Hi, we need one new demo robot for the school workshops this year, just the one, built by us like the rest of our kit. It's a two-wheeled balancing robot with a friendly figure on top: body, head and arms, in a bright colour. The kids learn control loops on it, so they must be able to turn the P, I and D gains by hand while it's running, without a laptop. They will also shove it, knock it and pick it up by its body. It should recover from a 5 degree lean, take 10 N sideways at a wheel, and not drop its works when lifted. If it's past saving, it has to stop its own wheels.

It lives upright in a locker 250 mm wide, 150 deep and 460 high, and the trainer carries it with everything else, so keep it under 600 g. Dry rooms and hard floors only. The course is written for the Uno R3 board (68.6 x 53.3 mm), so use that. Power comes from the rechargeable 9 V blocks we already own (8.4 V, 0.2 Ah, 48.5 x 26.5 x 17.5 mm), and our chargers snap onto their terminals. Plan on 5 W while balancing and 0.3 hours on a charge.

Parts should stay under about 80 euros, because these things get worn out and rebuilt. Our workshop has a lathe, printers, a small router, saws, a sheet brake and an electronics bench. Local firms do laser cutting, machining, moulding and plating for us, and we have accounts with the usual hobby, stationery and component suppliers.

# The design

**How much motor a shove needs**

The robot is a pendulum standing on its axle, so the lean target sizes the drive. I take the full 600 g and a centre of mass 97 mm above the axle, which is an estimate to check on the finished robot. At 5 degrees the tipping moment is 0.6 x 9.81 x 0.097 x sin 5° = 0.05 N m, or 0.025 N m a wheel. That ignores the help from the wheels running back under the mass.

Two ordinary 42 mm stepper motors would do it easily, but at about 250 g each they would eat 500 of my 600 g. Metal gear motors with encoders cost too much of the 80 euros. The cheap right-angle hobby gear motor weighs about 30 g and stalls at 0.08 N m and 1 A on a stiff 6 V. On our batteries it gets less. The bridge drops 2.1 V, and battery and fuse add about 1.45 ohm, shared by both motors. That leaves (8.4 − 2.1) / (6 + 2 x 1.45) = 0.7 A a motor, so about 0.05 N m peak. This is twice the need. The steady rating is 0.02 N m, so a 5 degree lean must be a short event.

The gearbox gives 48:1 and 200 rpm. On a 70 mm wheel that is π x 0.07 x 200 / 60 = 0.73 m/s unloaded. The output shaft runs in plain holes in the gearbox case and the wheel overhangs it. The wheel pushes onto the shaft's flats, and a tapping screw holds it.

**A figure that weighs almost nothing**

Body and head have about 0.187 m² of surface. Printed at 0.8 mm in PLA, they would weigh 187,000 x 0.8 x 0.00124 = 185 g, nearly a third of the 600 g. Folded from 0.5 mm card they weigh about 75 g. Card is also cheap to replace and already coloured, and for one robot it needs no tooling. So the figure is a light cover, and a separate chassis carries the loads.

The chassis is one deck, 170 x 125 mm, with its underside 123 mm above the floor. Boards, batteries and sensor stand on it and the motors hang below. The body is 190 mm high and the head a 100 mm cube on 1 mm tape: 123 + 190 + 1 + 100 = 414 mm.

I could put the knobs on the chest, but then wires would tie the body to the deck, and the body has to come off for charging. Instead the three potentiometers point down through the front of the deck. Their knobs hang below the hem, 23 mm apart, where fingers reach them. The power switch hangs behind them and is reached from the back.

**Two legs that must agree**

If the wheels don't point the same way, the robot fights itself. A leg held only by a bracket could turn by the slack of its screws: 0.4 mm either way at each of two screws 11 mm apart, about 4 degrees each way. So each motor hangs on a strip whose 14 mm wide tenon fits a slot in the deck with 0.1 mm of play, about 0.5 degrees each way. The strip's shoulders meet the deck's underside and set the leg upright. A bent aluminium angle holds the corner.

Deck and strips are phenolic laminate, 2 and 3 mm thick, routed and drilled. It is stiff, and it insulates under the soldered boards. Routing both slots in one set-up keeps them in line, and small relief holes clear the corners that a round cutter leaves.

The gearbox's screws are 17.5 mm apart and the strip is 20 mm wide. A 3.2 mm hole would break out of the edge, so the screws lie in open notches and pull on a tapped steel plate behind.

I take the side knock at floor level, where its lever is longest:
- **Strip**, at the lower bracket screw 99 mm up: 10 x 99 / (16.6 x 3² / 6) = 40 MPa. Phenolic laminate bends to roughly 75 MPa or more.
- **Angle**, 2.5 mm thick, through a hole: 10 x 123 / (16.6 x 2.5² / 6) = 71 MPa, against a yield near 190.
- **Deck**, on the line of the slots: 10 x 123 / (102 x 2² / 6) = 18 MPa if the whole width shares the load. It will be higher close to the slot.
- **Motor shaft**, nylon, 3.7 mm across its flats: 10 x 35 / 10 = 35 MPa, and its 4 mm stem inside the gearbox may see as much or more. This is the part I trust least.

The robot's weight on that wheel, at most 6 N about 31 mm out from the strip, adds some 7 MPa to the strip and 11 MPa to the angle. The angle still holds. The strip's 47 MPa can nearly double at the edge of its screw hole, to about 90, so 3 mm is too thin on paper. At 4 mm it would see about 50, with slot and screws to suit.

Card sleeves hide the motors. The lower part of the leg ends in a folded foot whose furthest point is about 23 mm from the axle. The wheel's radius is 35 mm, so the foot clears the floor at any lean.

**One charge and 33 wires**

One battery for everything would be lighter. But with both wheels stalled its output behind the fuse would sag by 1.4 x 1.45 = 2 V, to 6.4 V, and the controller wants at least 7 V. So one block feeds the motors and the other the controller. The driver's logic also takes its supply from the controller's side.

Balancing draws about 0.5 A from one block and 0.1 A from the other: 8.4 x 0.6 = 5 W. I count on 0.16 Ah at that drain, so 0.16 / 0.5 = 0.32 h.

The batteries lie on foam tape at the back of the deck and counter the boards and knobs in front. I estimate the centre of mass 2.5 mm behind the axle, so the robot balances leaning forward by atan(2.5 / 97) = 1.5 degrees.

I make the driver board here, around an L298. Its fuse, diodes and 5 V regulator aren't in the model yet. The tilt sensor is a bought module on 25 mm posts, which leave room for the plugs under it. Signals run in single jumper wires, cheap and easy to replace, and most of the driver's are taped into a bundle. The motor leads go up inside the sleeves and through the deck. The firmware is to cut the drive beyond 35 degrees of lean, or after a second at full drive.

**Putting it together and getting back in**

Strips go into the deck first, then angles, motors, boards, knobs, switch, batteries and wires. The sleeves are wound round the legs next, because they cover the bracket nuts, and the wheels go on last. The body is glued up separately and set on the deck, where a ledge on each side carries it. Four clear tapes run from its sides round the hem to the deck's underside. To charge, you peel those ends, lift the body off and swap each snap for the charger's.

**What holds and what I'd still test**

- **Locker:** met. 414 mm high, 211 wide over the arms and 127 deep. Switched off it can't stand by itself, so it leans against the locker's wall. At 4 degrees back it takes 127 x cos 4° + 291 x sin 4° = 147 mm of the 150, and it still fits.
- **Mass under 600 g:** met. I first estimated 450 g, but a piece-by-piece tally with wire comes to about 510 g.
- **5 degree lean:** met on motor torque, 0.05 against 0.032 N m at worst, as 5 degrees backward is 6.5 from the balance point. The recovery itself depends on tuning and is to be tested.
- **10 N at a wheel:** the angle passes, at 82 MPa against 190. The strip doesn't, and must go to 4 mm. The stress in the deck round its slots is still to be worked out, and deck and hobby gearbox are to be tested.
- **Lifting by the body:** the chassis weighs about 4 N, so 1 N a tape, pulled in shear. To be tested, above all after many peelings.
- **Gains by hand while running:** met for reach, with three knobs below the hem. How much a hand on a knob upsets the balance is to be tested.
- **Stopping itself:** planned at 35 degrees. The firmware for it is still to be shown, and to be tested.
- **Our controller and batteries:** met. The chargers snap on with the body off, in the 37 mm between the blocks' facing terminals.
- **5 W and 0.3 h:** to be tested. The sums give 5.0 W and 0.32 h, which leaves little for our older batteries.
- **80 euros:** not costed, so a priced parts list has to come before we order. Card, hobby gear motors, no encoders and our own driver board serve it.

Some weak spots stay open. Without encoders the robot can't tell where it is and will wander, and I must ask the trainers if the course allows that. Nothing keys the single jumpers, so a wire can go back in the wrong place; the shells need numbers. In a forward fall the knobs touch the floor just before the hem does, so they take the first blow, and need a guard that lands first. And every charge means peeling four tapes. If their grip fades, reusable straps must replace them.

design.py (build123d, millimetres) builds the pieces and their assembly, and ends with product, the parts list, where each made piece names the folder of its shop programs. Its other words: bodies: what moves as one, the first standing still; joins: how the copies of a body hold; joints: a tree, each at 0 in the pose drawn; holds_by: the pair that keeps a setting, or hand, or load; loose: taken away before the rest moves; flexible: thin and springy; couples: gears, screws, belts and cables; rolls: how it runs on the floor; rocks: how it rocks; cables: drawn only; order: each copy with the way it comes from, and how far; show: about six seconds of the product at work; along: threaded on before the wire is fixed; bends: pressed aside as the other moves; in_place: wound, tied or threaded where it sits; yearly: how many are made in a year; spec: the ratings, loads, sizes and flows of such a product; drives: what moves each axis; balances: it walks, flies, swims or balances. Part 1 of 2:

FILE: design.py
"""Two-wheeled balancing robot: a laminate deck on two gear motors, under a body of yellow card."""
from functools import cache
from math import acos, atan2, cos, degrees, hypot, pi, radians, sin, tan

from build123d import *


# ---- Stance
WHEEL_D = 70
AXLE_Z = WHEEL_D / 2
TRACK = 124
LEAN_LIMIT = 35  # the program cuts the drive here
DECK_Z = AXLE_Z + 88  # underside
DECK_W, DECK_D, LAMINATE = 170, 125, 2
DECK_TOP = DECK_Z + LAMINATE
DECK_CORNER = 1
M3_CLEAR, PANEL_HOLE, TAB_HOLE = 3.4, 7.3, 3  # the middle one takes an M7 bush, or a pair of motor leads
NUT_H, LOCK_NUT_H = 2.4, 4
WASHER_D, WASHER_T = 6, 0.4

# ---- Card and tape
CARD = 0.5
FOLD = 0.5  # inside radius of a crease
CREASE = FOLD + CARD  # its outside radius
GLUE = 0.05  # glue line in a lap
TAB_W, TAB_TAPER, TAB_SHORT = 7, 2, 2
TAPE = 1  # double-sided foam tape
PAD_L, PAD_W = 38, 24
SPARE_PAD = (-55, -42)  # the bare pad under the deck
SHOULDER_TAPE_L, SHOULDER_TAPE_W = 30, 6
BLOCK_L, BLOCK_W, BLOCK_T = 20, 9, 4
PATCH_L, PATCH_W, PATCH_T = 18, 15, 0.1  # clear tape round the edges of chest and head
CHEEK_PATCHES_Z, BROW_PATCHES_X = (-37, 3, 25), (-37, 0, 37)  # from the middle of the face
KNEE_TAPE_END, FOOT_TAPE_UP = -8, 5  # how far inward the one runs round its sleeve, and how far the other rises on it
HEM_TAPE_Y, HEM_TAPE_UP, HEM_TAPE_UNDER, HEM_TAPE_TAB = 53.5, 30, 18, 4  # four strips tie the body's sides to the deck's underside

# ---- Leg sleeves; the right leg is drawn, and the left is the same turned half round
LEG_X = 39.5
SHIN_W, SHIN_D, SHIN_CORNER, SHIN_R = 32, 38, 8, 10
SHIN_Z, SHIN_H = 22, 68
HUB_HOLE = 13  # 2 mm clear of the hub all round
THIGH_Z, THIGH_H, THIGH_FLARE = 82, 38, 8
LAP = 9  # width of a sleeve's seam
FOOT_Z, FOOT_H, FOOT_TAB = 14.5, 7, 6

# ---- TT gear motor, in its own axes: the screwed side on z = 0, the shaft along z, the motor at -x
BOX_FRONT, BOX_BACK, BOX_W, BOX_T, BOX_WALL = 11.3, -26.3, 22.5, 18.8, 1.3
BOX_MID = BOX_T / 2
BOLT_X, BOLT_PITCH = -20.5, 17.5
PEG_X, PEG_D, LUG_X, HOOK_X = -11, 4, 14.3, -30
CASE_SCREWS = [(-23.7, -5.5), (-23.7, 5.5)]
SHAFT_D, SHAFT_FLAT, SHAFT_OUT, SHAFT_STEM = 5.4, 3.7, 9, 4
MODULE, BACKLASH = 0.5, 0.08
PINION_TEETH, CROWN_TEETH = 8, 24
STAGES = [(9, 36), (15, 30), (15, 30)]  # teeth of driver and driven, from the crown gear to the output
PIN_X, PIN_D = -MODULE * sum(STAGES[0]) / 2, 2
THIRD_RATIO = STAGES[2][1] / STAGES[2][0]  # turns to one of the wheel
SECOND_RATIO = THIRD_RATIO * STAGES[1][1] / STAGES[1][0]
CROWN_RATIO = SECOND_RATIO * STAGES[0][1] / STAGES[0][0]
RATIO = CROWN_RATIO * CROWN_TEETH / PINION_TEETH  # 48
CAN_D, CAN_FLATS, CAN_WALL, CAN_END, CAP_END, MOTOR_END = 20.2, 15.1, 0.6, -46.3, -50.5, -52
NECK_END, SPINDLE_D, COMMUTATOR_D = -36.5, 2, 4
MOTOR_TAB_X, MOTOR_TAB_Y, MOTOR_TAB_Z = -48, 4.5, 19.4
MOTOR_X = LEG_X + SHIN_W / 2 - CARD - BLOCK_T - BOX_T  # where the screwed side lies

# ---- Leg frame
STRIP_L, STRIP_W, STRIP_T = 80, 20, 3
STRIP_TOP = DECK_TOP
TENON_W, TENON_LEAD, TENON_PLAY, RELIEF = 14, 0.4, 0.1, 1.6  # the strip's tenon in the deck sets the wheel's toe, its shoulders set the leg upright
STRIP_BOLTS_Z = (DECK_Z - 14, DECK_Z - 24)
PEG_NOTCH, BOLT_NOTCH = 4.1, 3.2
ANGLE_REACH, ANGLE_DROP, ANGLE_T = 30, 30, 2.5
ANGLE_BOLTS = (14, 25)  # from the strip's face, with room for a spanner between the nuts
CLAMP_L, CLAMP_W, CLAMP_T = 24, 10, 3  # tapped for the motor's screws
LEAD_HOLE = (47.5, 14)

# ---- Wheel, bought with its tyre; its outer face lies on z = 0
TYRE_W, TYRE_EDGE, RIM_D, RIM_WALL = 9, 1.5, 61, 2
BEAD_W, BEAD_H = 3, 0.8  # the rim's ridge that keeps the tyre on
WEB_T, SPOKES, RIB_W, RIB_H = 2, 4, 2.4, 5.5
WINDOW_IN, WINDOW_OUT, WINDOW_SPOKE = 14, 25, 11
HUB_D, HUB_H, HUB_PLAY = 9, 13.6, 0.1
STUD_D, STUD_H, STUD_CIRCLE = 4.4, 8.8, 18
WHEEL_FACE = TRACK / 2 + TYRE_W / 2
SHAFT_SEAT = WHEEL_FACE - MOTOR_X - BOX_T - SHAFT_OUT
WHEEL_SCREW_SEAT = 4

# ---- Potentiometers and knobs
POT_X, POT_PITCH, POT_Y = 0, 23, -53
POTS = [(POT_X + k * POT_PITCH, POT_Y) for k in range(3)]
POT_D, POT_DEPTH, POT_BUSH, POT_BUSH_L, POT_TAB = 16.5, 8.5, 7, 7, 7.8
POT_SHAFT, POT_SHAFT_L, POT_FLAT, POT_FLAT_L = 6, 20, 4.5, 10
POT_LUG_X, POT_LUG_PITCH, POT_LUG_H, POT_TURN = -13.5, 5, 7, 300
KNOB_D, KNOB_END_D, KNOB_L, KNOB_GAP, FLUTES = 15.4, 13.6, 18, 3.5, 12
KNOB_CAP_D, KNOB_CAP_H = 12, 0.8
KNOB_GRIP = 0.04  # the bore is this much under the shaft

# ---- Power switch: a two-pole toggle that hangs through the deck behind the knobs, where a finger reaches it from the back
SWITCH_AT, SWITCH_HOLE, SWITCH_TAB = (4, 20), 6.2, 6.4
SWITCH_L, SWITCH_W, SWITCH_H, SWITCH_COVER, SWITCH_BUSH, SWITCH_BUSH_L = 13.2, 12.2, 9.7, 0.6, 6, 9
SWITCH_PIVOT, SWITCH_BALL, SWITCH_LEVER, SWITCH_THROW = 6.9, 4.3, 12.6, 25
SWITCH_PITCH, SWITCH_POLES, SWITCH_LUG = 4.7, 4.8, 4.2
SWITCH_KEY, SWITCH_WASHER_T, SWITCH_NUT_H = 0.9, 0.5, 2

# ---- Boards
PITCH, PIN, PCB, SPACER = 2.54, 0.64, 1.6, 3
PCB_Z = DECK_TOP + SPACER
PCB_TOP = PCB_Z + PCB
JUMPER_L, JUMPER_W, LATCH_Z, LATCH_L, SOCKET_H = 14, 2.5, 5.5, 4, 8.5
CONTACT_W, CONTACT_L = 1.5, 12  # the crimped contact in a jumper wire's shell
CONTACT_GRIP = 0.04  # a socket's spring contact is this much narrower than its pin
# Arduino Uno, in its own axes: x from the USB end, y from the analogue side
UNO_L, UNO_W, UNO_AT = 68.6, 53.3, (-14.7, -47)
UNO_HOLES = [(14, 2.5), (66, 7.6), (66, 35.6), (15.2, 50.8)]
UNO_USB_Y, UNO_JACK_Y, UNO_JACK_Z = 38.1, 7.6, 6.5
UNO_ROWS = [
    (18.8, 50.8, ["SCL", "SDA", "AREF", "GND3", "D13", "D12", "D11", "D10", "D9", "D8"]),
    (45.72, 50.8, ["D7", "D6", "D5", "D4", "D3", "D2", "D1", "D0"]),
    (27.94, 2.54, ["NC", "IOREF", "RESET", "3V3", "5V", "GND1", "GND2", "VIN"]),
    (50.8, 2.54, ["A0", "A1", "A2", "A3", "A4", "A5"]),
]
UNO_PINS = {name: (x + k * PITCH, y) for x, y, names in UNO_ROWS for k, name in enumerate(names)}
ICSP_AT, ICSP_BAR, ICSP_PIN_L = (64.9, 27.9), 2.5, 6  # the programming header, two rows of three
ICSP_GROUND = (ICSP_AT[0] + PITCH / 2, ICSP_AT[1] - PITCH)  # its pin 6
# GY-521 tilt sensor
SENSOR_L, SENSOR_W, SENSOR_AT, SENSOR_POST = 21, 16, (0, -26), 25
SENSOR_HOLES = [(-7.6, 5.3), (7.6, 5.3)]
SENSOR_PINS = {name: ((k - 3.5) * PITCH, -6.6) for k, name in enumerate(["VCC", "GND", "SCL", "SDA", "XDA", "XCL", "AD0", "INT"])}
# Motor driver, from the middle of its board
DRIVER_W, DRIVER_D, DRIVER_AT = 44, 72, (50, -8)
DRIVER_HOLES = [(18, -32), (18, 32), (-18, 32), (-18, -11)]
HEADERS = [(-13.4, -29.5), (8.2, -29.5)]
HEADER_PINS = [(x + (k - 1.5) * PITCH, y) for x, y in HEADERS for k in range(4)]
VIN_PAD, VIN_HOLE = (10.5, -6.5), 0.7  # the logic's supply lead is soldered in behind the regulator, so no header pin carries a supply
BRIDGE_AT = (-8, -25)  # middle of its front row of pins
BRIDGE_PINS = [((k - 7) * PITCH / 2, k % 2 * 2 * PITCH) for k in range(15)]  # Multiwatt 15
TERMINAL_PITCH, TERMINAL_X, TERMINAL_WIRE_Z = 5, -17.5, 3.6
TERMINALS_Y = (-1, 10.6, 22.2)  # left motor, right motor, battery
# Rechargeable 9 V blocks (6HR61) on the free rear deck, where they balance the boards and knobs
CELL_W, CELL_T, CELL_CASE, CELL_H, CELL_SNAPS, SNAP_D, SNAP_TOP = 26.5, 17.5, 46.2, 48.5, 12.7, 5.8, 51.7
DRIVE_CELL_AT, LOGIC_CELL_AT = (67, 43), (-67, 37)  # the foot of each, behind the driver and the controller; the snaps face each other

# ---- Body
BODY_PLAY = 0.5  # round the deck
BODY_W, BODY_D = DECK_W + 2 * (BODY_PLAY + CARD), DECK_D + 2 * (BODY_PLAY + CARD)
FRONT_H, BODY_H, ROOF_D = 120, 190, 85
CHEST_RUN, CHEST_RISE = BODY_D - ROOF_D, BODY_H - CARD - FRONT_H
CHEST_LEAN = degrees(atan2(CHEST_RUN, CHEST_RISE))
LEDGE_L, LEDGE_W = 80, 5.5  # a tab of each side that rests on the deck
LIP_L = BODY_W - 4 * TAB_W  # the front's and the back's tabs under the roof
ROOF_TOP = DECK_Z + BODY_H
HEAD = 100
HEAD_Y = (BODY_D - HEAD) / 2  # flush with the back
SHOULDER_Y, SHOULDER_Z, ARM_SWING = 15, ROOF_TOP - 28, 30
ARM_L, ARM_R, HAND_CUT = 105, 3, 25
SHOULDER_FLAT, SHOULDER_FACET = 8, 5  # the tube's two broad sides, and each of the ten between them
HAND_FLAT, HAND_FACET = 24, 2.3
ARM_SEAM = 0.3

LOW = (Align.CENTER, Align.CENTER, Align.MIN)
HIGH = (Align.CENTER, Align.CENTER, Align.MAX)


def shifted(origin, points):
    return [(origin[0] + x, origin[1] + y) for x, y in points]


def uno_spot(x, y):
    """Where a point of the controller lies on the deck."""
    return UNO_AT[0] - y, UNO_AT[1] + x


DECK_BOLTS = [(side * (MOTOR_X + x), 0) for side in (1, -1) for x in ANGLE_BOLTS]
UNO_BOLTS = [uno_spot(*hole) for hole in UNO_HOLES[:3]]
DRIVER_BOLTS = shifted(DRIVER_AT, DRIVER_HOLES)
SENSOR_BOLTS = shifted(SENSOR_AT, SENSOR_HOLES)
MORTISES, MORTISE = [(side * (MOTOR_X - STRIP_T / 2), 0) for side in (1, -1)], (STRIP_T + TENON_PLAY, TENON_W + TENON_PLAY)
DECK_HOLES = {
    M3_CLEAR: DECK_BOLTS + UNO_BOLTS + SENSOR_BOLTS + DRIVER_BOLTS,
    PANEL_HOLE: POTS + [LEAD_HOLE, (-LEAD_HOLE[0], -LEAD_HOLE[1])],
    SWITCH_HOLE: [SWITCH_AT],
    TAB_HOLE: shifted((0, POT_TAB), POTS) + shifted((0, SWITCH_TAB), [SWITCH_AT]),
    RELIEF: [(x + a * MORTISE[0] / 2, y + b * MORTISE[1] / 2) for x, y in MORTISES for a in (1, -1) for b in (1, -1)],
}
STRIP_HOLES = {M3_CLEAR: [(STRIP_TOP - z, 0) for z in STRIP_BOLTS_Z], RELIEF: [(LAMINATE, way * TENON_W / 2) for way in (1, -1)]}
STRIP_NOTCH_X, STRIP_PEG_X = STRIP_TOP - AXLE_Z + BOLT_X, STRIP_TOP - AXLE_Z + PEG_X
CLAMP_HOLES = [(0, way * BOLT_PITCH / 2) for way in (1, -1)]


# ================================================================ Frame
def make_deck():
    with BuildPart() as deck:
        with BuildSketch():
            RectangleRounded(DECK_W, DECK_D, DECK_CORNER)
            with Locations(*MORTISES):
                Rectangle(*MORTISE, mode=Mode.SUBTRACT)
        extrude(amount=LAMINATE)
        for d, spots in DECK_HOLES.items():
            with Locations(*spots):
                Hole(d / 2)
    return deck.part


def strip_outline():
    """Runs along x from its tenon. The motor's bolts lie in notches, as they are nearly as far apart as it is wide, and so does the motor's peg."""
    with BuildSketch() as outline:
        Rectangle(STRIP_L, TENON_W, align=(Align.MIN, Align.CENTER))
        chamfer(outline.vertices().group_by(Axis.X)[0], TENON_LEAD)
        with Locations((LAMINATE, 0)):
            Rectangle(STRIP_L - LAMINATE, STRIP_W, align=(Align.MIN, Align.CENTER))
        with Locations((STRIP_NOTCH_X, STRIP_W / 2), (STRIP_NOTCH_X, -STRIP_W / 2)):
            SlotCenterToCenter(STRIP_W - BOLT_PITCH, BOLT_NOTCH, rotation=90, mode=Mode.SUBTRACT)
        with Locations((STRIP_L, 0)):
            SlotCenterToCenter(2 * (STRIP_L - STRIP_PEG_X), PEG_NOTCH, mode=Mode.SUBTRACT)
    return outline.sketch


def make_motor_strip():
    with BuildPart() as strip:
        with BuildSketch():
            add(strip_outline())
        extrude(amount=STRIP_T)
        for d, spots in STRIP_HOLES.items():
            with Locations(*spots):
                Hole(d / 2)
    return strip.part


def sheet_section(points, radius, thick):
    """Section of a sheet whose outer face follows the points anticlockwise, bent to the outer radius given."""
    with BuildSketch() as section:
        with BuildLine():
            FilletPolyline(*points, radius=radius)
            offset(amount=thick, side=Side.LEFT)
        make_face()
    return section.sketch


def make_angle():
    """Its corner is the origin: the flange lies under z = 0 and the leg beyond x = 0."""
    with BuildPart() as angle:
        with BuildSketch(Plane.XZ):
            add(sheet_section([(ANGLE_REACH, 0), (0, 0), (0, -ANGLE_DROP)], 2 * ANGLE_T, ANGLE_T))
        extrude(amount=STRIP_W / 2, both=True)
        ends = angle.edges().filter_by(Axis.Z).group_by(Axis.X)[-1] + angle.edges().filter_by(Axis.X).group_by(Axis.Z)[0]
        fillet(ends, 2)
        with Locations(*[(x, 0) for x in ANGLE_BOLTS]):
            Hole(M3_CLEAR / 2, 2 * ANGLE_T)
        with Locations(*[Plane.YZ.shift_origin((0, 0, z - DECK_Z)) for z in STRIP_BOLTS_Z]):
            Hole(M3_CLEAR / 2, 2 * ANGLE_T)
    return angle.part


def make_clamp_plate():
    with BuildPart() as plate:
        with BuildSketch():
            RectangleRounded(CLAMP_W, CLAMP_L, 2)
        extrude(amount=CLAMP_T)
        with Locations(*CLAMP_HOLES):  # M3
            Hole(1.5)
    return plate.part


# ================================================================ Wheel and knob, bought as mouldings
def shaft_section(play=0.0):
    """The TT motor's 5.4 mm shaft with its two flats."""
    with BuildSketch() as section:
        Circle((SHAFT_D + play) / 2)
        Rectangle(SHAFT_FLAT + play, 2 * SHAFT_D, mode=Mode.INTERSECT)
    return section.sketch


def rim_line(d):
    """The seat between rim and tyre, as (radius, height), with the ridge in its middle."""
    r, mid = d / 2, TYRE_W / 2
    return [(r, 0), (r, mid - BEAD_W / 2), (r + BEAD_H, mid - BEAD_W / 2 + BEAD_H), (r + BEAD_H, mid + BEAD_W / 2 - BEAD_H), (r, mid + BEAD_W / 2), (r, TYRE_W)]


def make_wheel():
    inside = RIM_D / 2 - RIM_WALL
    with BuildPart() as wheel:
        with BuildSketch(Plane.XZ):  # web and rim
            Polygon((0, 0), *rim_line(RIM_D), (inside, TYRE_W), (inside, WEB_T), (0, WEB_T), align=None)
        revolve(axis=Axis.Z)
        with BuildSketch() as windows:
            Circle(WINDOW_OUT)
            Circle(WINDOW_IN, mode=Mode.SUBTRACT)
            with PolarLocations(0, SPOKES):
                Rectangle(RIM_D, WINDOW_SPOKE, align=(Align.MIN, Align.CENTER), mode=Mode.SUBTRACT)
            fillet(windows.vertices(), 2.5)
        extrude(amount=WEB_T, mode=Mode.SUBTRACT)
        with PolarLocations(0, SPOKES):  # a rib on each spoke
            Box(inside + 1, RIB_W, RIB_H, align=(Align.MIN, Align.CENTER, Align.MIN))
        with PolarLocations(STUD_CIRCLE / 2, SPOKES):
            Cylinder(STUD_D / 2, STUD_H, align=LOW)
        fillet(wheel.edges(Select.LAST).group_by(Axis.Z)[-1], 1)
        Cylinder(HUB_D / 2, HUB_H, align=LOW)
        with BuildSketch(Plane.XY.offset(SHAFT_SEAT)):
            add(shaft_section(HUB_PLAY))
        extrude(amount=HUB_H, mode=Mode.SUBTRACT)
        chamfer(wheel.faces().sort_by(Axis.Z)[-1].inner_wires()[0].edges(), 0.4)
        with Locations(Plane.XY.reverse()):
            CounterBoreHole(1.25, 2.5, WHEEL_SCREW_SEAT, SHAFT_SEAT)
    return wheel.part


def make_tyre():
    with BuildPart() as tyre:
        with BuildSketch(Plane.XZ) as section:
            Polygon(*rim_line(RIM_D)[::-1], (WHEEL_D / 2, 0), (WHEEL_D / 2, TYRE_W), align=None)
            fillet(section.vertices().group_by(Axis.X)[-1], TYRE_EDGE)
        revolve(axis=Axis.Z)
    return tyre.part


def pot_shaft_section(play=0.0):
    """The potentiometer's 6 mm D shaft."""
    with BuildSketch() as section:
        Circle((POT_SHAFT + play) / 2)
        with Locations((0, POT_FLAT + play / 2)):
            Rectangle(POT_SHAFT, POT_SHAFT, mode=Mode.SUBTRACT)
    return section.sketch


def make_knob():
    """Pushed onto the D shaft. Its closed end stands on z = 0."""
    shaft_end = KNOB_L + KNOB_GAP + LAMINATE - POT_SHAFT_L
    lean = degrees(atan2(KNOB_D - KNOB_END_D, 2 * (KNOB_L - KNOB_CAP_H)))
    with BuildPart() as knob:
        with Locations((0, 0, KNOB_CAP_H)):
            Cone(KNOB_END_D / 2, KNOB_D / 2, KNOB_L - KNOB_CAP_H, align=LOW)
        Cylinder(KNOB_CAP_D / 2, KNOB_CAP_H, align=LOW)
        rims = knob.edges().filter_by(GeomType.CIRCLE).sort_by(SortBy.RADIUS)
        fillet([*rims[-2:], rims.sort_by(Axis.Z)[0]], 0.5)
        with PolarLocations(KNOB_END_D / 2 + 0.5, FLUTES, 180 / FLUTES):
            with Locations(Location((0, 0, 2.6), (0, lean, 0))):
                add(flute(), mode=Mode.SUBTRACT)
        with BuildSketch(Plane.XY.offset(shaft_end)):
            add(pot_shaft_section(-KNOB_GRIP))
        extrude(amount=POT_FLAT_L, mode=Mode.SUBTRACT)
        with Locations((0, 0, KNOB_L)):  # room for the shaft's round part and the bush
            CounterSinkHole(POT_BUSH / 2 + 0.5, POT_BUSH / 2 + 1, KNOB_L - shaft_end - POT_FLAT_L + 0.5, 90)
    return knob.part


def flute():
    with BuildPart() as groove:
        with Locations((0, 0, -1.1)):
            Cylinder(1.1, KNOB_L - 3.5, align=LOW)
        fillet(groove.edges().filter_by(GeomType.CIRCLE), 1)
    return groove.part


# ================================================================ Card
def beyond_crease(root, angle):
    """The plane of the card past a crease. root lies on the outer face at the edge: x out of the edge, z into the card."""
    a = radians(angle)
    return Plane(root.location * Location((CREASE * sin(a), 0, CREASE * (1 - cos(a))), (0, -angle, 0)))


def flap(root, length, width, angle=90, taper=TAB_TAPER):
    """A flap creased up from an edge, its ends drawn in by taper."""
    with BuildPart() as card:
        with BuildSketch(Plane(root.origin, x_dir=root.y_dir, z_dir=root.x_dir)):
            Rectangle(length, CARD, align=(Align.CENTER, Align.MIN))
        revolve(axis=Axis(root.origin + root.z_dir * CREASE, -root.y_dir), revolution_arc=angle)
        with BuildSketch(beyond_crease(root, angle)):
            Polygon((0, -length / 2), (width, taper - length / 2), (width, length / 2 - taper), (0, length / 2), align=None)
        extrude(amount=CARD)
    return card.part


def edge_root(a, b):
    """The root of a flap on the edge a to b of an anticlockwise outline, and that edge's length."""
    a, b = Vector(a), Vector(b)
    return Plane((a + b) / 2, x_dir=(b - a).cross(Vector(0, 0, 1)), z_dir=(0, 0, 1)), (b - a).length


def setback(angle):
    """From a sharp corner to where its crease begins."""
    return CREASE * tan(radians(angle / 2))


def octagon(grow):
    """The shin's outline grown all round, anticlockwise from the front end of its inner side."""
    x, y = SHIN_W / 2 + grow, SHIN_D / 2 + grow
    c = SHIN_CORNER + grow * (1 - tan(pi / 8))
    return [(-x, c - y), (c - x, -y), (x - c, -y), (x, c - y), (x, y - c), (x - c, y), (c - x, y), (-x, y - c)]


def lapped(corners, under, over):
    """A rolled outline: it starts under its own end, on the inner side. Each layer is moved in by the amount given."""
    (x, front), *between, (_, back) = corners
    return [(x + under, LAP / 2), (x + under, front - under), *between, (x + over, back + over), (x + over, -LAP / 2)]


def make_shin():
    line, outer_side = lapped(octagon(0), CARD + GLUE, 0), (SHIN_W / 2, 0)
    with BuildPart() as shin:
        for half in ([*line[:5], outer_side], [outer_side, *line[5:]]):
            extrude(sheet_section(half, SHIN_R, CARD), SHIN_H, dir=(0, 0, 1))
        with BuildSketch(Plane.YZ):
            with Locations((0, AXLE_Z - SHIN_Z)):
                Circle(HUB_HOLE / 2)
        extrude(amount=SHIN_W, mode=Mode.SUBTRACT)
    return shin.part


def thigh_slope():
    """Square to the outer half of the thigh."""
    return Plane((0.2, 0, 0), x_dir=(THIGH_H, 0, -THIGH_FLARE), z_dir=(THIGH_FLARE, 0, THIGH_H))


def make_thigh():
    """Laps over the shin. Its inner half stands upright, and its outer half leans out toward the deck."""
    grow = CARD + GLUE
    line, radius = lapped(octagon(grow), 0, -grow), SHIN_R + grow
    y = SHIN_D / 2 + grow
    with BuildPart() as thigh:
        with BuildSketch(thigh_slope()):
            add(sheet_section([(-SHIN_W, -y), *line[3:7], (-SHIN_W, y)], radius, CARD))
        extrude(amount=2 * THIGH_H, both=True)
        Box(2 * SHIN_W, 2 * SHIN_D, THIGH_H, align=(Align.MIN, Align.CENTER, Align.MIN), mode=Mode.INTERSECT)
        for half in ([*line[:3], (0, -y)], [(0, y), *line[7:]]):
            extrude(sheet_section(half, radius, CARD), THIGH_H, dir=(0, 0, 1))
    return thigh.part


def make_foot():
    """Closes the shin: eight flaps rise from a sole, and three of them end in glue tabs."""
    sole = octagon(-CARD - GLUE - FOOT_H - setback(45))
    slope = hypot(FOOT_H, FOOT_H) - 2 * setback(45)
    with BuildPart() as foot:
        with BuildSketch():
            Polygon(*sole, align=None)
        extrude(amount=CARD)
        for k in range(8):
            root, length = edge_root(sole[k - 1], sole[k])
            add(flap(root, length - 0.4, slope, 45, taper=-0.4 * FOOT_H))
            if k in (2, 4, 6):
                top = Plane(beyond_crease(root, 45).location * Pos(slope, 0))
                add(flap(top, FOOT_TAB, FOOT_TAB, 45, taper=1))
    return foot.part


def make_left_side():
    """Lies on its outer face, x toward the back and y up from the hem, with a tab on each edge."""
    inset, lean = CARD + CREASE, radians(CHEST_LEAN)
    y, top, seat = BODY_D / 2 - inset, BODY_H - inset, LAMINATE + CREASE
    breast = (-y, FRONT_H - inset * tan(lean / 2))
    neck = (breast[0] + (top - breast[1]) * tan(lean), top)
    edges = [((y, seat), (y, top)), ((y, top), neck), (neck, breast), (breast, (-y, seat))]
    with BuildPart() as side:
        with BuildSketch():
            Polygon((-y, 0), (y, 0), (y, top), neck, breast, align=None)
            Rectangle(LEDGE_L + 2 * TAB_SHORT, 2 * seat, mode=Mode.SUBTRACT)
        extrude(amount=CARD)
        for a, b in edges:
            root, length = edge_root(a, b)
            add(flap(root, length - 2 * TAB_SHORT, TAB_W))
        add(flap(*edge_root((-LEDGE_L / 2, seat), (LEDGE_L / 2, seat)), LEDGE_W))
    return side.part


def make_right_side():
    with BuildPart() as side:
        add(make_left_side())
        mirror(about=Plane.YZ, mode=Mode.REPLACE)
    return side.part


def make_front():
    """Lies on its outer face, y up from the hem: the upright front, the chest, and a tab under the roof."""
    high = FRONT_H - setback(CHEST_LEAN)
    chest = hypot(CHEST_RUN, CHEST_RISE) - setback(CHEST_LEAN) - setback(90 - CHEST_LEAN)
    root, _ = edge_root((1, high), (-1, high))
    with BuildPart() as front:
        Box(BODY_W, high, CARD, align=(Align.CENTER, Align.MIN, Align.MIN))
        add(flap(root, BODY_W, chest, CHEST_LEAN, taper=0))
        add(flap(Plane(beyond_crease(root, CHEST_LEAN).location * Pos(chest, 0)), LIP_L, TAB_W, 90 - CHEST_LEAN))
    return front.part


def make_back():
    high = BODY_H - CARD - CREASE
    with BuildPart() as back:
        Box(BODY_W, high, CARD, align=(Align.CENTER, Align.MIN, Align.MIN))
        add(flap(*edge_root((LIP_L / 2, high), (-LIP_L / 2, high)), TAB_W))
    return back.part


def make_roof():
    with BuildPart() as roof:
        Box(BODY_W, ROOF_D, CARD, align=LOW)
    return roof.part


def make_head_front():
    """Chin, face and crown of the head in one strip, lying on the face."""
    half = HEAD / 2 - CREASE
    with BuildPart() as face:
        Box(HEAD, 2 * half, CARD, align=LOW)
        for way in (1, -1):
            add(flap(*edge_root((way * HEAD / 2, way * half), (-way * HEAD / 2, way * half)), HEAD - CREASE, taper=0))
    return face.part


def make_head_back():
    """The back and both cheeks of the head, lying on the back, with a tab on each free edge."""
    x, y, cheek = HEAD / 2 - CREASE, HEAD / 2 - CARD - CREASE, HEAD - CARD - 2 * CREASE
    with BuildPart() as head:
        Box(2 * x, 2 * y, CARD, align=LOW)
        for way in (1, -1):
            root, _ = edge_root((way * x, way * y), (-way * x, way * y))
            add(flap(root, 2 * (x - TAB_SHORT), TAB_W, taper=TAB_W))
            root, length = edge_root((way * x, -way * y), (way * x, way * y))
            add(flap(root, length, cheek, taper=0))
            for a, b in (((0, -y), (cheek, -y)), ((cheek, -y), (cheek, y)), ((cheek, y), (0, y))):
                tab, length = edge_root(a, b)
                add(flap(Plane(beyond_crease(root, 90).location * tab.location), length - 2 * TAB_SHORT, TAB_W, taper=TAB_W))
    return head.part


def arm_outline(flat, facet, z):
    """Twelve corners, from the front end of the side that lies against the body."""
    corners = [Vector(0, -flat / 2, z)]
    for k in range(1, 12):
        corners.append(corners[-1] + Vector(sin(k * pi / 6), -cos(k * pi / 6)) * (flat if k == 6 else facet))
    return corners


def arm_core(inset):
    """The arm's outer shape, less inset all round, running on past both ends."""
    top, end = arm_outline(SHOULDER_FLAT, SHOULDER_FACET, 0), arm_outline(HAND_FLAT, HAND_FACET, -ARM_L)
    with BuildPart() as core:
        with Locations((0, 0, 1)):
            Box(ARM_L, ARM_L, ARM_L + 10, align=HIGH)
        for k in range(12):
            outward = (top[k] - top[k - 1]).cross(top[k] - end[k])
            split(bisect_by=Plane(top[k], z_dir=outward).offset(-inset), keep=Keep.BOTTOM)
        fillet([edge for edge in core.edges() if edge.length > ARM_L], ARM_R - inset)
    return core.part


def make_right_arm():
    """A rolled tube, round at the shoulder and pinched flat toward a slanted end; it hangs down z."""
    with BuildPart() as arm:
        add(arm_core(0))
        add(arm_core(CARD), mode=Mode.SUBTRACT)
        split(bisect_by=Plane.XY, keep=Keep.BOTTOM)
        split(bisect_by=Plane.XY.offset(-ARM_L).rotated((-HAND_CUT, 0, 0)))
        Box(4 * CARD, ARM_SEAM, 3 * ARM_L, mode=Mode.SUBTRACT)
    return arm.part


def make_left_arm():
    with BuildPart() as arm:
        add(make_right_arm())
        mirror(about=Plane.YZ, mode=Mode.REPLACE)
    return arm.part


# ================================================================ Tape
def foam(length, width, thick):
    with BuildPart() as pad:
        with BuildSketch():
            RectangleRounded(length, width, 1)
        extrude(amount=thick)
    return pad.part


def make_tape_pad():
    return foam(PAD_L, PAD_W, TAPE)


def make_shoulder_tape():
    return foam(SHOULDER_TAPE_L, SHOULDER_TAPE_W, TAPE)


def make_foam_block():
    return foam(BLOCK_L, BLOCK_W, BLOCK_T)


def make_clear_tape():
    """Folded round the z axis, onto a corner that fills +x and +y."""
    with BuildPart() as tape:
        with BuildSketch():
            with Locations((-PATCH_T, -PATCH_T)):
                Rectangle(PATCH_W, PATCH_W, align=Align.MIN)
            Rectangle(PATCH_W, PATCH_W, align=Align.MIN, mode=Mode.SUBTRACT)
        extrude(amount=PATCH_L / 2, both=True)
    return tape.part


def make_hem_tape():
    """Stuck to a side on x = 0 and drawn round the hem under the deck; its end is doubled back as a tab to peel it by."""
    with BuildPart() as tape:
        with BuildSketch(Plane.XZ):
            with Locations((PATCH_T, -PATCH_T)):
                Rectangle(PATCH_T, HEM_TAPE_UP, align=(Align.MAX, Align.MIN))
                Rectangle(HEM_TAPE_UNDER, PATCH_T, align=(Align.MAX, Align.MIN))
            with Locations((PATCH_T - HEM_TAPE_UNDER, 0)):
                Rectangle(HEM_TAPE_TAB, 2 * PATCH_T, align=(Align.MIN, Align.MAX))
        extrude(amount=PATCH_L / 2, both=True)
    return tape.part


def sleeve_section(grow):
    with BuildSketch() as section:
        Polygon(*octagon(grow), align=None)
        fillet(section.vertices(), SHIN_R + grow)
    return section.sketch


def knee(grow):
    """The outer shape of the sleeves where the thigh ends on the shin, grown all round."""
    with BuildPart() as shape:
        with BuildSketch(thigh_slope()):
            add(sleeve_section(CARD + GLUE + grow))
        extrude(amount=PATCH_L, both=True)
        split(bisect_by=Plane.YZ)
        with BuildSketch():
            add(sleeve_section(CARD + GLUE + grow))
            split(bisect_by=Plane.YZ, keep=Keep.BOTTOM)
        extrude(amount=PATCH_L, both=True)
        split(bisect_by=Plane.XY.offset(-grow))
        with BuildSketch():
            add(sleeve_section(grow))
        extrude(amount=-PATCH_L)
    return shape.part


def make_knee_tape():
    """Runs over the joint of thigh and shin, from the front round the outer side to the back."""
    with BuildPart() as tape:
        add(knee(PATCH_T))
        add(knee(0), mode=Mode.SUBTRACT)
        with Locations((KNEE_TAPE_END, 0)):
            Box(2 * SHIN_W, 2 * SHIN_D, PATCH_L, align=(Align.MIN, Align.CENTER, Align.CENTER), mode=Mode.INTERSECT)
    return tape.part


def make_foot_tape():
    """Passes under the sole, and up both sides of the shin."""
    x, rise = SHIN_W / 2, SHIN_Z - FOOT_Z
    with BuildSketch() as foot:
        Polygon((-x, PATCH_L), (-x, rise), (rise - x, 0), (x - rise, 0), (x, rise), (x, PATCH_L), align=None)
    with BuildPart() as tape:
        with BuildSketch(Plane.XZ):
            offset(foot.sketch, PATCH_T, kind=Kind.INTERSECTION)
            add(foot.sketch, mode=Mode.SUBTRACT)
        extrude(amount=PATCH_L / 2, both=True)
        split(bisect_by=Plane.XY.offset(rise + FOOT_TAPE_UP), keep=Keep.BOTTOM)
    return tape.part


def make_tape_wrap(bore, length):
    """A few turns of insulating tape round a bundle of wires."""
    with BuildPart() as wrap:
        Cylinder(bore / 2 + 0.9, length)
        Hole(bore / 2)
    return wrap.part


# ================================================================ The gear motor, bought as one unit
def gear_section(teeth, shift=0.0, gap_first=False):
    """Involute teeth, 20 degrees. A tooth points along +x, or with gap_first a gap along -x."""
    pitch, pressure = MODULE * teeth / 2, radians(20)
    base, root, tip = pitch * cos(pressure), pitch + MODULE * (shift - 1.25), pitch + MODULE * (shift + 0.9)
    involute = lambda angle: tan(angle) - angle
    half = (MODULE * (pi / 2 + 2 * shift * tan(pressure)) - BACKLASH) / (2 * pitch) + involute(pressure)
    start = max(base, root)
    flank = [(r, half - involute(acos(min(base / r, 1)))) for r in [root] * (root < base) + [start, (start + tip) / 2, tip]]
    tooth = [(r, -a) for r, a in flank] + flank[::-1]
    turns = [2 * pi * k / teeth + gap_first * (pi + pi / teeth) for k in range(teeth)]
    with BuildSketch() as section:
        Polygon(*[(r * cos(turn + a), r * sin(turn + a)) for turn in turns for r, a in tooth], align=None)
    return section.sketch


def across_motor(x):
    return Plane((x, 0, BOX_MID), x_dir=(0, 1, 0), z_dir=(-1, 0, 0))


def can_section(grow=0.0):
    with BuildSketch() as section:
        Circle(CAN_D / 2 + grow)
        Rectangle(2 * CAN_D, CAN_FLATS + 2 * grow, mode=Mode.INTERSECT)
    return section.sketch


@cache
def gear_case():
    """Both halves of the case as one."""
    with BuildPart() as case:
        with BuildSketch() as outline:
            with Locations((BOX_BACK, 0)):
                Rectangle(BOX_FRONT - BOX_BACK, BOX_W, align=(Align.MIN, Align.CENTER))
            fillet(outline.vertices().group_by(Axis.X)[-1], 5)
        extrude(amount=BOX_T)
        with BuildSketch(across_motor(BOX_BACK)):  # the motor's seat
            add(can_section(1.1))
            add(can_section(), mode=Mode.SUBTRACT)
        extrude(amount=BOX_BACK - NECK_END)
        with BuildSketch(Plane.XY.offset(BOX_MID)):  # front lug
            with Locations((LUG_X - 2, 0)):
                SlotCenterToCenter(4, 5.4)
            with Locations((LUG_X, 0)):
                Circle(1.5, mode=Mode.SUBTRACT)
        extrude(amount=1.5, both=True)
        with Locations((HOOK_X, BOX_W / 2, BOX_MID), (HOOK_X, -BOX_W / 2, BOX_MID)):  # hooks for the strap
            Box(2, 1.6, 3)
        with BuildSketch(Plane.XY.offset(BOX_WALL)):  # room for the gears
            with Locations((BOX_FRONT - BOX_WALL, 0)):
                RectangleRounded(28, BOX_W - 2 * BOX_WALL, 3.7, align=(Align.MAX, Align.CENTER))
            with Locations((PIN_X, 0)):
                Circle(8.5)
            with Locations((BOX_BACK + BOX_WALL, 0)):
                Rectangle(8, 6.4, align=(Align.MIN, Align.CENTER))
        extrude(amount=BOX_T - 2 * BOX_WALL, mode=Mode.SUBTRACT)
        for x, radius, height in ((0, 3.3, 8.5), (PIN_X, 2.2, 5.1)):  # posts under the gears
            with Locations((x, 0)):
                Cylinder(radius, height, align=LOW)
        with Locations((0, 0, BOX_T)):
            Cylinder(4.5, 1.6)
            Hole(SHAFT_D / 2 + 0.04, 3)
        with Locations((PEG_X, 0)):
            Cylinder(PEG_D / 2, 2, align=HIGH)
        with Locations((0, 0, BOX_MID)):
            Hole(SHAFT_STEM / 2 + 0.04, BOX_MID - 1)
        with Locations((PIN_X, 0, BOX_MID)):
            Cylinder(PIN_D / 2, BOX_T - 1, mode=Mode.SUBTRACT)
        with Locations(across_motor(BOX_BACK)):
            Hole(3, 2)
        with Locations((BOLT_X, BOLT_PITCH / 2), (BOLT_X, -BOLT_PITCH / 2)):
            Hole(1.6)
        with Locations(*[(x, y, BOX_T) for x, y in CASE_SCREWS]):
            CounterBoreHole(1, 1.8, 2, BOX_T - 2)
    return case.part


def make_lower_case():
    with BuildPart() as half:
        add(gear_case())
        split(bisect_by=Plane.XY.offset(BOX_MID), keep=Keep.BOTTOM)
    return half.part


def make_upper_case():
    with BuildPart() as half:
        add(gear_case())
        split(bisect_by=Plane.XY.offset(BOX_MID))
    return half.part


def make_case_screw():
    return pan_screw(2, 14, 3.4, 1.6)


def make_gear_pin():
    with BuildPart() as pin:
        with Locations((PIN_X, 0, BOX_MID)):
            Cylinder(PIN_D / 2, BOX_T - 1)
    return pin.part


def make_crown_gear():
    pitch_z = BOX_MID - MODULE * PINION_TEETH / 2
    with BuildPart() as gear:
        with Locations((0, 0, pitch_z - 0.7)):
            Cylinder(6.8, 1.5, align=HIGH)
        with PolarLocations(MODULE * CROWN_TEETH / 2 + 0.25, CROWN_TEETH, 180 / CROWN_TEETH):
            with Locations(Location((0, 0, pitch_z - 0.2), (90, 0, 0))):
                Wedge(1, 1, 0.7, 0, 0.25, 1, 0.45)
        with BuildSketch(Plane.XY.offset(pitch_z - 0.7)):
            add(gear_section(STAGES[0][0], 0.4))
        extrude(amount=4.3)
        Hole(PIN_D / 2 + 0.04)
    return gear.part


def make_second_gear():
    """Turns loose on the output shaft."""
    with BuildPart() as gear:
        with BuildSketch(Plane.XY.offset(8.6)):
            add(gear_section(STAGES[0][1], -0.4, gap_first=True))
        extrude(amount=2)
        with BuildSketch(Plane.XY.offset(10.6)):
            add(gear_section(STAGES[1][0], gap_first=True))
        extrude(amount=4)
        Hole(SHAFT_STEM / 2 + 0.04, BOX_T)
    return gear.part


def make_third_gear():
    with BuildPart() as gear:
        with Locations((0, 0, 11.1)):
            Cylinder(1.8, 2, align=LOW)
        with BuildSketch(Plane.XY.offset(12.3)):
            add(gear_section(STAGES[1][1]))
        extrude(amount=2)
        with BuildSketch(Plane.XY.offset(14.3)):
            add(gear_section(STAGES[2][0]))
        extrude(amount=3.1)
        Hole(PIN_D / 2 + 0.04, BOX_T)
    return gear.part


def make_output_shaft():
    with BuildPart() as shaft:
        with Locations((0, 0, 1.1)):
            Cylinder(SHAFT_STEM / 2, 14, align=LOW)
        with BuildSketch(Plane.XY.offset(14.7)):
            add(gear_section(STAGES[2][1], gap_first=True))
        extrude(amount=2.7)
        with Locations((0, 0, BOX_T)):
            Cylinder(SHAFT_D / 2, 3)
        with BuildSketch(Plane.XY.offset(BOX_T)):
            add(shaft_section())
        extrude(amount=SHAFT_OUT)
        chamfer(shaft.faces().sort_by(Axis.Z)[-1].edges(), 0.3)
        with Locations((0, 0, BOX_T + SHAFT_OUT)):  # pilot for the wheel's screw
            Hole(0.85, SHAFT_OUT)
    return shaft.part


def make_motor_can():
    """Size 130."""
    with BuildPart() as can:
        with BuildSketch(across_motor(BOX_BACK)):
            add(can_section())
        extrude(amount=BOX_BACK - CAN_END)
        with BuildSketch(across_motor(BOX_BACK - CAN_WALL)):
            add(can_section(-CAN_WALL))
        extrude(amount=BOX_BACK - CAN_END, mode=Mode.SUBTRACT)
        with Locations(across_motor(BOX_BACK)):  # front bush
            Cylinder(3, 1.5, align=HIGH)
            Hole(SPINDLE_D / 2 + 0.03, 2)
    return can.part


def make_motor_magnets():
    with BuildPart() as magnets:
        with BuildSketch(across_motor(BOX_BACK - 2.5)):
            Circle(CAN_D / 2 - CAN_WALL)
            Circle(6.7, mode=Mode.SUBTRACT)
            Rectangle(CAN_D, 11, mode=Mode.INTERSECT)
        extrude(amount=12)
    return magnets.part


def make_motor_brushes():
    """Two leaves that lie on the commutator and end outside as solder tabs."""
    r, top = COMMUTATOR_D / 2, MOTOR_TAB_Z - BOX_MID
    with BuildPart() as brushes:
        with BuildSketch(Plane.YZ.offset(MOTOR_TAB_X).shift_origin((MOTOR_TAB_X, 0, BOX_MID))):
            Polygon((r, -3), (r + 0.3, -3), (r + 0.3, 2.8), (MOTOR_TAB_Y + 0.3, 5.3), (MOTOR_TAB_Y + 0.3, top), (MOTOR_TAB_Y, top), (MOTOR_TAB_Y, 5.5), (r, 3), align=None)
            mirror(about=Plane.YZ)
        extrude(amount=1, both=True)
    return brushes.part


def make_motor_end_cap():
    with BuildPart() as cap:
        with BuildSketch(across_motor(CAN_END)):
            add(can_section())
        extrude(amount=CAN_END - CAP_END)
        with Locations(across_motor(CAP_END)):
            Cylinder(5, CAP_END - MOTOR_END, align=LOW)
        with Locations(across_motor(CAN_END)):
            Hole(5, 3.2)
            Hole(SPINDLE_D / 2 + 0.03, 5.3)
        add(make_motor_brushes(), mode=Mode.SUBTRACT)
    return cap.part


def make_motor_rotor():
    """The spindle with its three-pole stack."""
    with BuildPart() as rotor:
        with BuildSketch(across_motor(BOX_BACK - 4)):
            Circle(6.3)
            Circle(5.3, mode=Mode.SUBTRACT)
            with PolarLocations(6, 3, 60):
                Rectangle(4, 2, mode=Mode.SUBTRACT)
            with PolarLocations(3, 3):
                Rectangle(5.6, 2.4)
            Circle(2.2)
        extrude(amount=9)
        with BuildSketch(across_motor(PIN_X - 5.2)):
            Circle(SPINDLE_D / 2)
        extrude(amount=PIN_X - 5.2 - MOTOR_END - 0.5)
    return rotor.part


def make_motor_winding():
    """Three coils and the commutator."""
    with BuildPart() as winding:
        with BuildSketch(across_motor(BOX_BACK - 2.5)):
            with PolarLocations(3.4, 3):
                RectangleRounded(2.4, 5, 0.8)
        extrude(amount=12)
        with BuildSketch(across_motor(BOX_BACK - 13.5)):
            Circle(2.6)
        extrude(amount=4)
        with BuildSketch(across_motor(BOX_BACK - 17.5)):
            Circle(COMMUTATOR_D / 2)
        extrude(amount=5.5)
        add(make_motor_rotor(), mode=Mode.SUBTRACT)
    return winding.part


def make_motor_pinion():
    with BuildPart() as pinion:
        with BuildSketch(across_motor(PIN_X - 5.2)):
            add(gear_section(PINION_TEETH))
            Circle(SPINDLE_D / 2, mode=Mode.SUBTRACT)
        extrude(amount=4.5)
    return pinion.part


def make_motor_strap():
    with BuildPart() as strap:
        with Locations((HOOK_X + 2.5, 0, BOX_MID)):
            Box(HOOK_X + 3.5 - MOTOR_END, BOX_W + 1.6, 5.4, align=(Align.MAX, Align.CENTER, Align.CENTER))
        with Locations((MOTOR_END, 0, BOX_MID)):
            Box(2 * BOX_W, BOX_W, 6, align=(Align.MIN, Align.CENTER, Align.CENTER), mode=Mode.SUBTRACT)
        with Locations((HOOK_X, 0, BOX_MID)):  # windows that catch the hooks
            Box(2, 2 * BOX_W, 3.2, mode=Mode.SUBTRACT)
    return strap.part


def make_motor_capacitor():
    """A ceramic disc whose leads reach the two solder tabs."""
    with BuildPart() as disc:
        with Locations((MOTOR_TAB_X, 0, MOTOR_TAB_Z - 0.8)):
            Cylinder(2.3, 2)
            fillet(disc.edges().filter_by(GeomType.CIRCLE), 0.8)
            Cylinder(0.3, 2 * MOTOR_TAB_Y, rotation=(90, 0, 0))
    return disc.part


# ================================================================ Fasteners
def pan_screw(d, length, head_d=5.6, head_h=2.4, point=0.0):
    """ISO 7045 by default; with a point, a tapping screw."""
    with BuildPart() as screw:
        Cylinder(head_d / 2, head_h, align=LOW)
        fillet(screw.edges().group_by(Axis.Z)[-1], 0.55 * head_h)
        Cylinder(d / 2, length, align=HIGH)
        chamfer(screw.edges().group_by(Axis.Z)[0], point or 0.12 * d)
        with Locations((0, 0, head_h)), PolarLocations(0, 2, angular_range=180):  # cross recess
            Box(0.5 * head_d, 0.12 * head_d, head_h, mode=Mode.SUBTRACT)
    return screw.part


def make_nut():
    """ISO 4032 M3."""
    with BuildPart() as nut:
        Cylinder(3.2, NUT_H, align=LOW)
        chamfer(nut.edges().filter_by(GeomType.CIRCLE), 0.4)
        with BuildSketch():
            RegularPolygon(2.75, 6, major_radius=False)
        extrude(amount=NUT_H, mode=Mode.INTERSECT)
        Hole(1.5)
    return nut.part


def make_lock_nut():
    """ISO 10511 M3."""
    with BuildPart() as nut:
        add(make_nut())
        Cylinder(2.6, LOCK_NUT_H, align=LOW)
        chamfer(nut.edges().sort_by(Axis.Z)[-1], 0.4)
        Hole(1.5)
    return nut.part


def make_washer():
    """DIN 137 form A, M3, pressed flat."""
    with BuildPart() as washer:
        Cylinder(WASHER_D / 2, WASHER_T, align=LOW)
        Hole(1.6)
    return washer.part


def make_hexagon_screw(length):
    """ISO 4017 M3."""
    with BuildPart() as screw:
        with BuildSketch():
            RegularPolygon(2.75, 6, major_radius=False)
        extrude(amount=2)
        Cylinder(1.5, length, align=HIGH)
        chamfer(screw.edges().sort_by(Axis.Z)[0], 0.36)
    return screw.part


def make_spacer(length):
    with BuildPart() as spacer:
        Cylinder(3, length, align=LOW)
        Hole(1.6)
    return spacer.part


# ================================================================ Potentiometer: it seats on z = 0, shaft up, lugs to -y
def make_potentiometer():
    with BuildPart() as body:
        Cylinder(POT_D / 2, POT_DEPTH, align=HIGH)
        fillet(body.edges().sort_by(Axis.Z)[0], 0.8)
        with Locations((0, 0, -POT_DEPTH)), PolarLocations(POT_D / 2, 2):  # crimps in the cover
            Box(2, 2.6, 5, mode=Mode.SUBTRACT)
        with Locations((-POT_D / 2, 0, 0)):  # window in the cover's rim, between two folded claws
            Box(2.4, 5, 2.6, align=HIGH, mode=Mode.SUBTRACT)
            with Locations((0.5, 0, 0)), GridLocations(0, 6, 1, 2):
                Box(1.4, 1, 3, align=HIGH)
        with Locations((0, POT_LUG_X / 2, -2.6)):  # the track's board
            Box(3 * POT_LUG_PITCH - 1, -POT_LUG_X, 1.4)
        with Locations((0, POT_LUG_X, -2)), GridLocations(POT_LUG_PITCH, 0, 3, 1):  # lugs, bent down
            Box(2.2, 0.5, POT_LUG_H - 2, align=HIGH)
        Cylinder(POT_BUSH / 2, POT_BUSH_L, align=LOW)
        chamfer(body.edges().sort_by(Axis.Z)[-1], 0.3)
        with Locations((POT_TAB, 0, 0.5)):
            Box(0.9, 2.4, 2)
        with Locations((0, 0, POT_BUSH_L)):
            Hole(POT_SHAFT / 2 + 0.06, POT_BUSH_L + 1.5)
    return body.part


def make_pot_shaft():
    with BuildPart() as shaft:
        with Locations((0, 0, POT_SHAFT_L - POT_FLAT_L)):
            Cylinder(POT_SHAFT / 2, POT_SHAFT_L - POT_FLAT_L + 1.4, align=HIGH)
        with BuildSketch(Plane.XY.offset(POT_SHAFT_L)):
            add(pot_shaft_section())
        extrude(amount=-POT_FLAT_L)
        chamfer(shaft.faces().sort_by(Axis.Z)[-1].edges(), 0.4)
    return shaft.part


def make_pot_nut():
    """M7 x 0.75, with its washer."""
    with BuildPart() as nut:
        with Locations((0, 0, LAMINATE)):
            Cylinder(5.8, 0.5, align=LOW)
        with BuildSketch(Plane.XY.offset(LAMINATE + 0.5)):
            RegularPolygon(5, 6, major_radius=False)
        extrude(amount=2)
        Hole(POT_BUSH / 2 + 0.03, POT_BUSH_L)
    return nut.part


# ================================================================ Controller and sensor, bought as modules
def blocks(*rows):
    """Parts that stand on a module's board: x and y of the middle, length, width, height."""
    with BuildPart() as parts:
        for x, y, length, width, height in rows:
            with Locations((x, y, PCB)):
                Box(length, width, height, align=LOW)
    return parts.part


def make_controller_board():
    with BuildPart() as board:
        with BuildSketch():
            Polygon((0, 0), (66, 0), (66, 2.5), (UNO_L, 5.1), (UNO_L, 37.8), (66, 40.4), (66, 51.8), (64.5, UNO_W), (0, UNO_W), align=None)
        extrude(amount=PCB)
        with Locations(*UNO_HOLES):
            Hole(1.6)
    return board.part


def make_controller_sockets():
    """The black parts: four pin sockets, the 5.5 x 2.1 power jack and the chips."""
    with BuildPart() as parts:
        add(blocks(*[(x + (len(names) - 1) * PITCH / 2, y, len(names) * PITCH, PITCH, SOCKET_H) for x, y, names in UNO_ROWS]))
        with Locations(*[(x, y, PCB + SOCKET_H) for x, y in UNO_PINS.values()]):
            Box(PIN - CONTACT_GRIP, PIN - CONTACT_GRIP, 7, align=HIGH, mode=Mode.SUBTRACT)
        add(blocks((46.4, 16.4, 35.6, 9, 7), (20, 34.5, 5, 5, 1), (7.5, 17.5, 3.5, 6.5, 1.7), (*ICSP_AT, 5, 7.6, ICSP_BAR), (18, 45, 7.6, 5, 2.5)))
        add(blocks((-0.25, UNO_JACK_Y, 3.5, 9, 11), (6, UNO_JACK_Y, 9, 8, UNO_JACK_Z)))
        with BuildSketch(Plane.YZ.offset(-2)):
            with Locations((UNO_JACK_Y, PCB + UNO_JACK_Z)):
                Circle(4)
        extrude(amount=12.5)
        with BuildSketch(Plane.YZ.offset(-2)):
            with Locations((UNO_JACK_Y, PCB + UNO_JACK_Z)):
                Circle((5.5 - CONTACT_GRIP) / 2)
                Circle(1.05, mode=Mode.SUBTRACT)
        extrude(amount=10, mode=Mode.SUBTRACT)
    return parts.part


def usb_mouth():
    return Plane((-6.3, UNO_USB_Y, PCB + 5.5), x_dir=(0, 1, 0), z_dir=(1, 0, 0))

def make_controller_metal():
    """The bright parts: the USB B shell, the crystal, the reset button, two capacitors and the programming header's pins."""
    with BuildPart() as parts:
        add(blocks((1.7, UNO_USB_Y, 16, 12, 11), (6, 49.5, 6, 6, 3), (19, 26, 11, 4.5, 3.5)))
        with BuildSketch(usb_mouth()) as mouth:
            Rectangle(9.4, 8.6)
            chamfer(mouth.vertices().group_by(Axis.Y)[-1], 1.8)
        extrude(amount=9, mode=Mode.SUBTRACT)
        with Locations((20.5, 9, PCB), (27.5, 8, PCB)):
            Cylinder(3.1, 5.5, align=LOW)
        with Locations((*ICSP_AT, PCB + ICSP_BAR)), GridLocations(PITCH, PITCH, 2, 3):
            Box(PIN, PIN, ICSP_PIN_L, align=LOW)
    return parts.part


def make_controller_usb_tongue():
    with BuildPart() as tongue:
        with BuildSketch(usb_mouth().offset(9)):
            Rectangle(5.6, 3.2)
        extrude(amount=-8.5)
    return tongue.part


def make_sensor_board():
    with BuildPart() as board:
        Box(SENSOR_L, SENSOR_W, PCB, align=LOW)
        with Locations(*SENSOR_HOLES):
            Hole(1.6)
        with Locations(*SENSOR_PINS.values()):
            Hole(0.5)
    return board.part


def make_sensor_chips():
    """The MPU-6050, its regulator, and the bar of its header."""
    with BuildPart() as parts:
        add(blocks((0, 0, 4, 4, 0.9), (-6.5, -1.5, 1.6, 2.9, 1.1), (6, -1.5, 3.2, 1.6, 1.6)))
        with Locations(*SENSOR_PINS.values()):
            Box(PITCH, PITCH, PITCH, align=HIGH)
        add(make_sensor_pins(), mode=Mode.SUBTRACT)
    return parts.part


def make_sensor_pins():
    with BuildPart() as pins:
        with Locations(*[(x, y, 3) for x, y in SENSOR_PINS.values()]):
            Box(PIN, PIN, 9 + PITCH, align=HIGH)
        with Locations(*SENSOR_PINS.values()):  # solder fills each hole and rises round the pin
            Cylinder(0.5, PCB, align=LOW)
            with Locations((0, 0, PCB)):
                Cone(0.9, 0.5, 0.8, align=LOW)
    return pins.part


def make_jumper_shell():
    with BuildPart() as shell:
        Box(JUMPER_W, JUMPER_W, JUMPER_L, align=LOW)
        Box(CONTACT_W, CONTACT_W, JUMPER_L, align=LOW, mode=Mode.SUBTRACT)
        with Locations((0, -JUMPER_W / 2, LATCH_Z)):  # window for the contact's latch
            Box(CONTACT_W, JUMPER_W, LATCH_L, mode=Mode.SUBTRACT)
    return shell.part


def jumper_contact():
    with BuildPart() as contact:
        Box(CONTACT_W, CONTACT_W, CONTACT_L, align=LOW)
        with Locations((0, -CONTACT_W / 2, LATCH_Z)):
            Box(1, 0.6, LATCH_L)
    return contact.part


def make_jumper_socket():
    with BuildPart() as socket:
        add(jumper_contact())
        Box(PIN - CONTACT_GRIP, PIN - CONTACT_GRIP, 6.5, align=LOW, mode=Mode.SUBTRACT)
    return socket.part


def make_jumper_pin():
    with BuildPart() as pin:
        add(jumper_contact())
        Box(PIN, PIN, 6, align=HIGH)
    return pin.part


def make_power_plug():
    """Right-angle 5.5 x 2.1 plug."""
    with BuildPart() as plug:
        with BuildSketch(Plane.XZ):
            Circle(4.2)
        extrude(amount=11)
        fillet(plug.edges().sort_by(Axis.Y)[0], 1.5)
        with Locations((0, -6, 0)):
            Cone(3.6, 2.4, 14, align=LOW)
        with BuildSketch(Plane.XZ):
            Circle(2.75)
            Circle(1.05, mode=Mode.SUBTRACT)
        extrude(amount=-9.5)
    return plug.part


# ================================================================ Motor driver
def terminal_pins(y):
    return [(TERMINAL_X, y + way * TERMINAL_PITCH / 2) for way in (1, -1)]


def make_driver_board():
    with BuildPart() as board:
        Box(DRIVER_W, DRIVER_D, PCB, align=LOW)
        leads = {3.2: DRIVER_HOLES, 1: HEADER_PINS + shifted(BRIDGE_AT, BRIDGE_PINS), 1.3: [pin for y in TERMINALS_Y for pin in terminal_pins(y)], VIN_HOLE: [VIN_PAD]}
        for d, spots in leads.items():
            with Locations(*spots):
                Hole(d / 2)
    return board.part


BRIDGE_W, BRIDGE_FRONT, BRIDGE_BACK, BRIDGE_LIFT, BRIDGE_TAB = 20, 4.6, 9.6, 4.6, 1.6


def make_bridge_body():
    with BuildPart() as body:
        with Locations((0, BRIDGE_FRONT, BRIDGE_LIFT)):
            Box(BRIDGE_W, BRIDGE_BACK - BRIDGE_TAB - BRIDGE_FRONT, 10.7, align=(Align.CENTER, Align.MIN, Align.MIN))
        with Locations(*[Plane.XZ.shift_origin((way * BRIDGE_W / 2, 0, BRIDGE_LIFT + 5.5)) for way in (1, -1)]):
            Hole(1.2, BRIDGE_BACK)
    return body.part


def make_bridge_metal():
    """The L298's tab and its fifteen leads."""
    with BuildPart() as metal:
        with BuildSketch(Plane.XZ.offset(-BRIDGE_BACK)) as tab:
            with Locations((0, BRIDGE_LIFT)):
                Rectangle(BRIDGE_W, 17.5, align=(Align.CENTER, Align.MIN))
            chamfer(tab.vertices().group_by(Axis.Y)[-1], 2)
            with Locations((0, BRIDGE_LIFT + 14.7)):
                Circle(1.9, mode=Mode.SUBTRACT)
        extrude(amount=BRIDGE_TAB)
        for x, y in BRIDGE_PINS:
            with Locations((x, y, BRIDGE_LIFT)):
                Box(0.7, 0.5, BRIDGE_LIFT + 3, align=HIGH)
                if y == 0:  # the front row is cranked forward
                    Box(0.7, BRIDGE_FRONT + 1, 0.5, align=(Align.CENTER, Align.MIN, Align.MAX))
    return metal.part


def make_header_pins():
    with BuildPart() as pins:
        with Locations((0, 0, -3)), GridLocations(PITCH, 0, 4, 1):
            Box(PIN, PIN, 9 + PITCH, align=LOW)
    return pins.part


def make_header_bar():
    with BuildPart() as bar:
        with BuildSketch():
            with GridLocations(PITCH, 0, 4, 1):
                RegularPolygon(PITCH / 2, 8, major_radius=False, rotation=22.5)
                Rectangle(PIN, PIN, mode=Mode.SUBTRACT)
        extrude(amount=PITCH)
    return bar.part


def make_terminal_housing():
    """Two poles along x; the wires enter from -y."""
    with BuildPart() as housing:
        with BuildSketch(Plane.YZ):
            Polygon((-4, 0), (3.6, 0), (3.6, 6.4), (3.2, 10), (-2.6, 10), (-4, 6.4), align=None)
        extrude(amount=TERMINAL_PITCH, both=True)
        with GridLocations(TERMINAL_PITCH, 0, 2, 1):
            with Locations((0, -4, 1.2)):
                Box(3.8, 6.4, 5.2, align=(Align.CENTER, Align.MIN, Align.MIN), mode=Mode.SUBTRACT)
            with Locations((0, 0, 10)):
                Hole(1.9, 4)
            Hole(0.55, 2)
    return housing.part


def make_terminal_clamps():
    """Cages, screws and solder pins."""
    with BuildPart() as clamps:
        with GridLocations(TERMINAL_PITCH, 0, 2, 1):
            with Locations((0, 0, TERMINAL_WIRE_Z)):
                with Locations((0, 0, 0.2)):
                    Box(3.8, 4.8, 5.2)
                Box(2.4, 6, 3.2, mode=Mode.SUBTRACT)
            with Locations((0, 0, 8.2)):
                Cylinder(1.8, 1.8, align=HIGH)
                Box(4, 0.6, 1.6, mode=Mode.SUBTRACT)
            with Locations((0, 0, 1.2)):
                Cylinder(0.5, 5, align=HIGH)
    return clamps.part
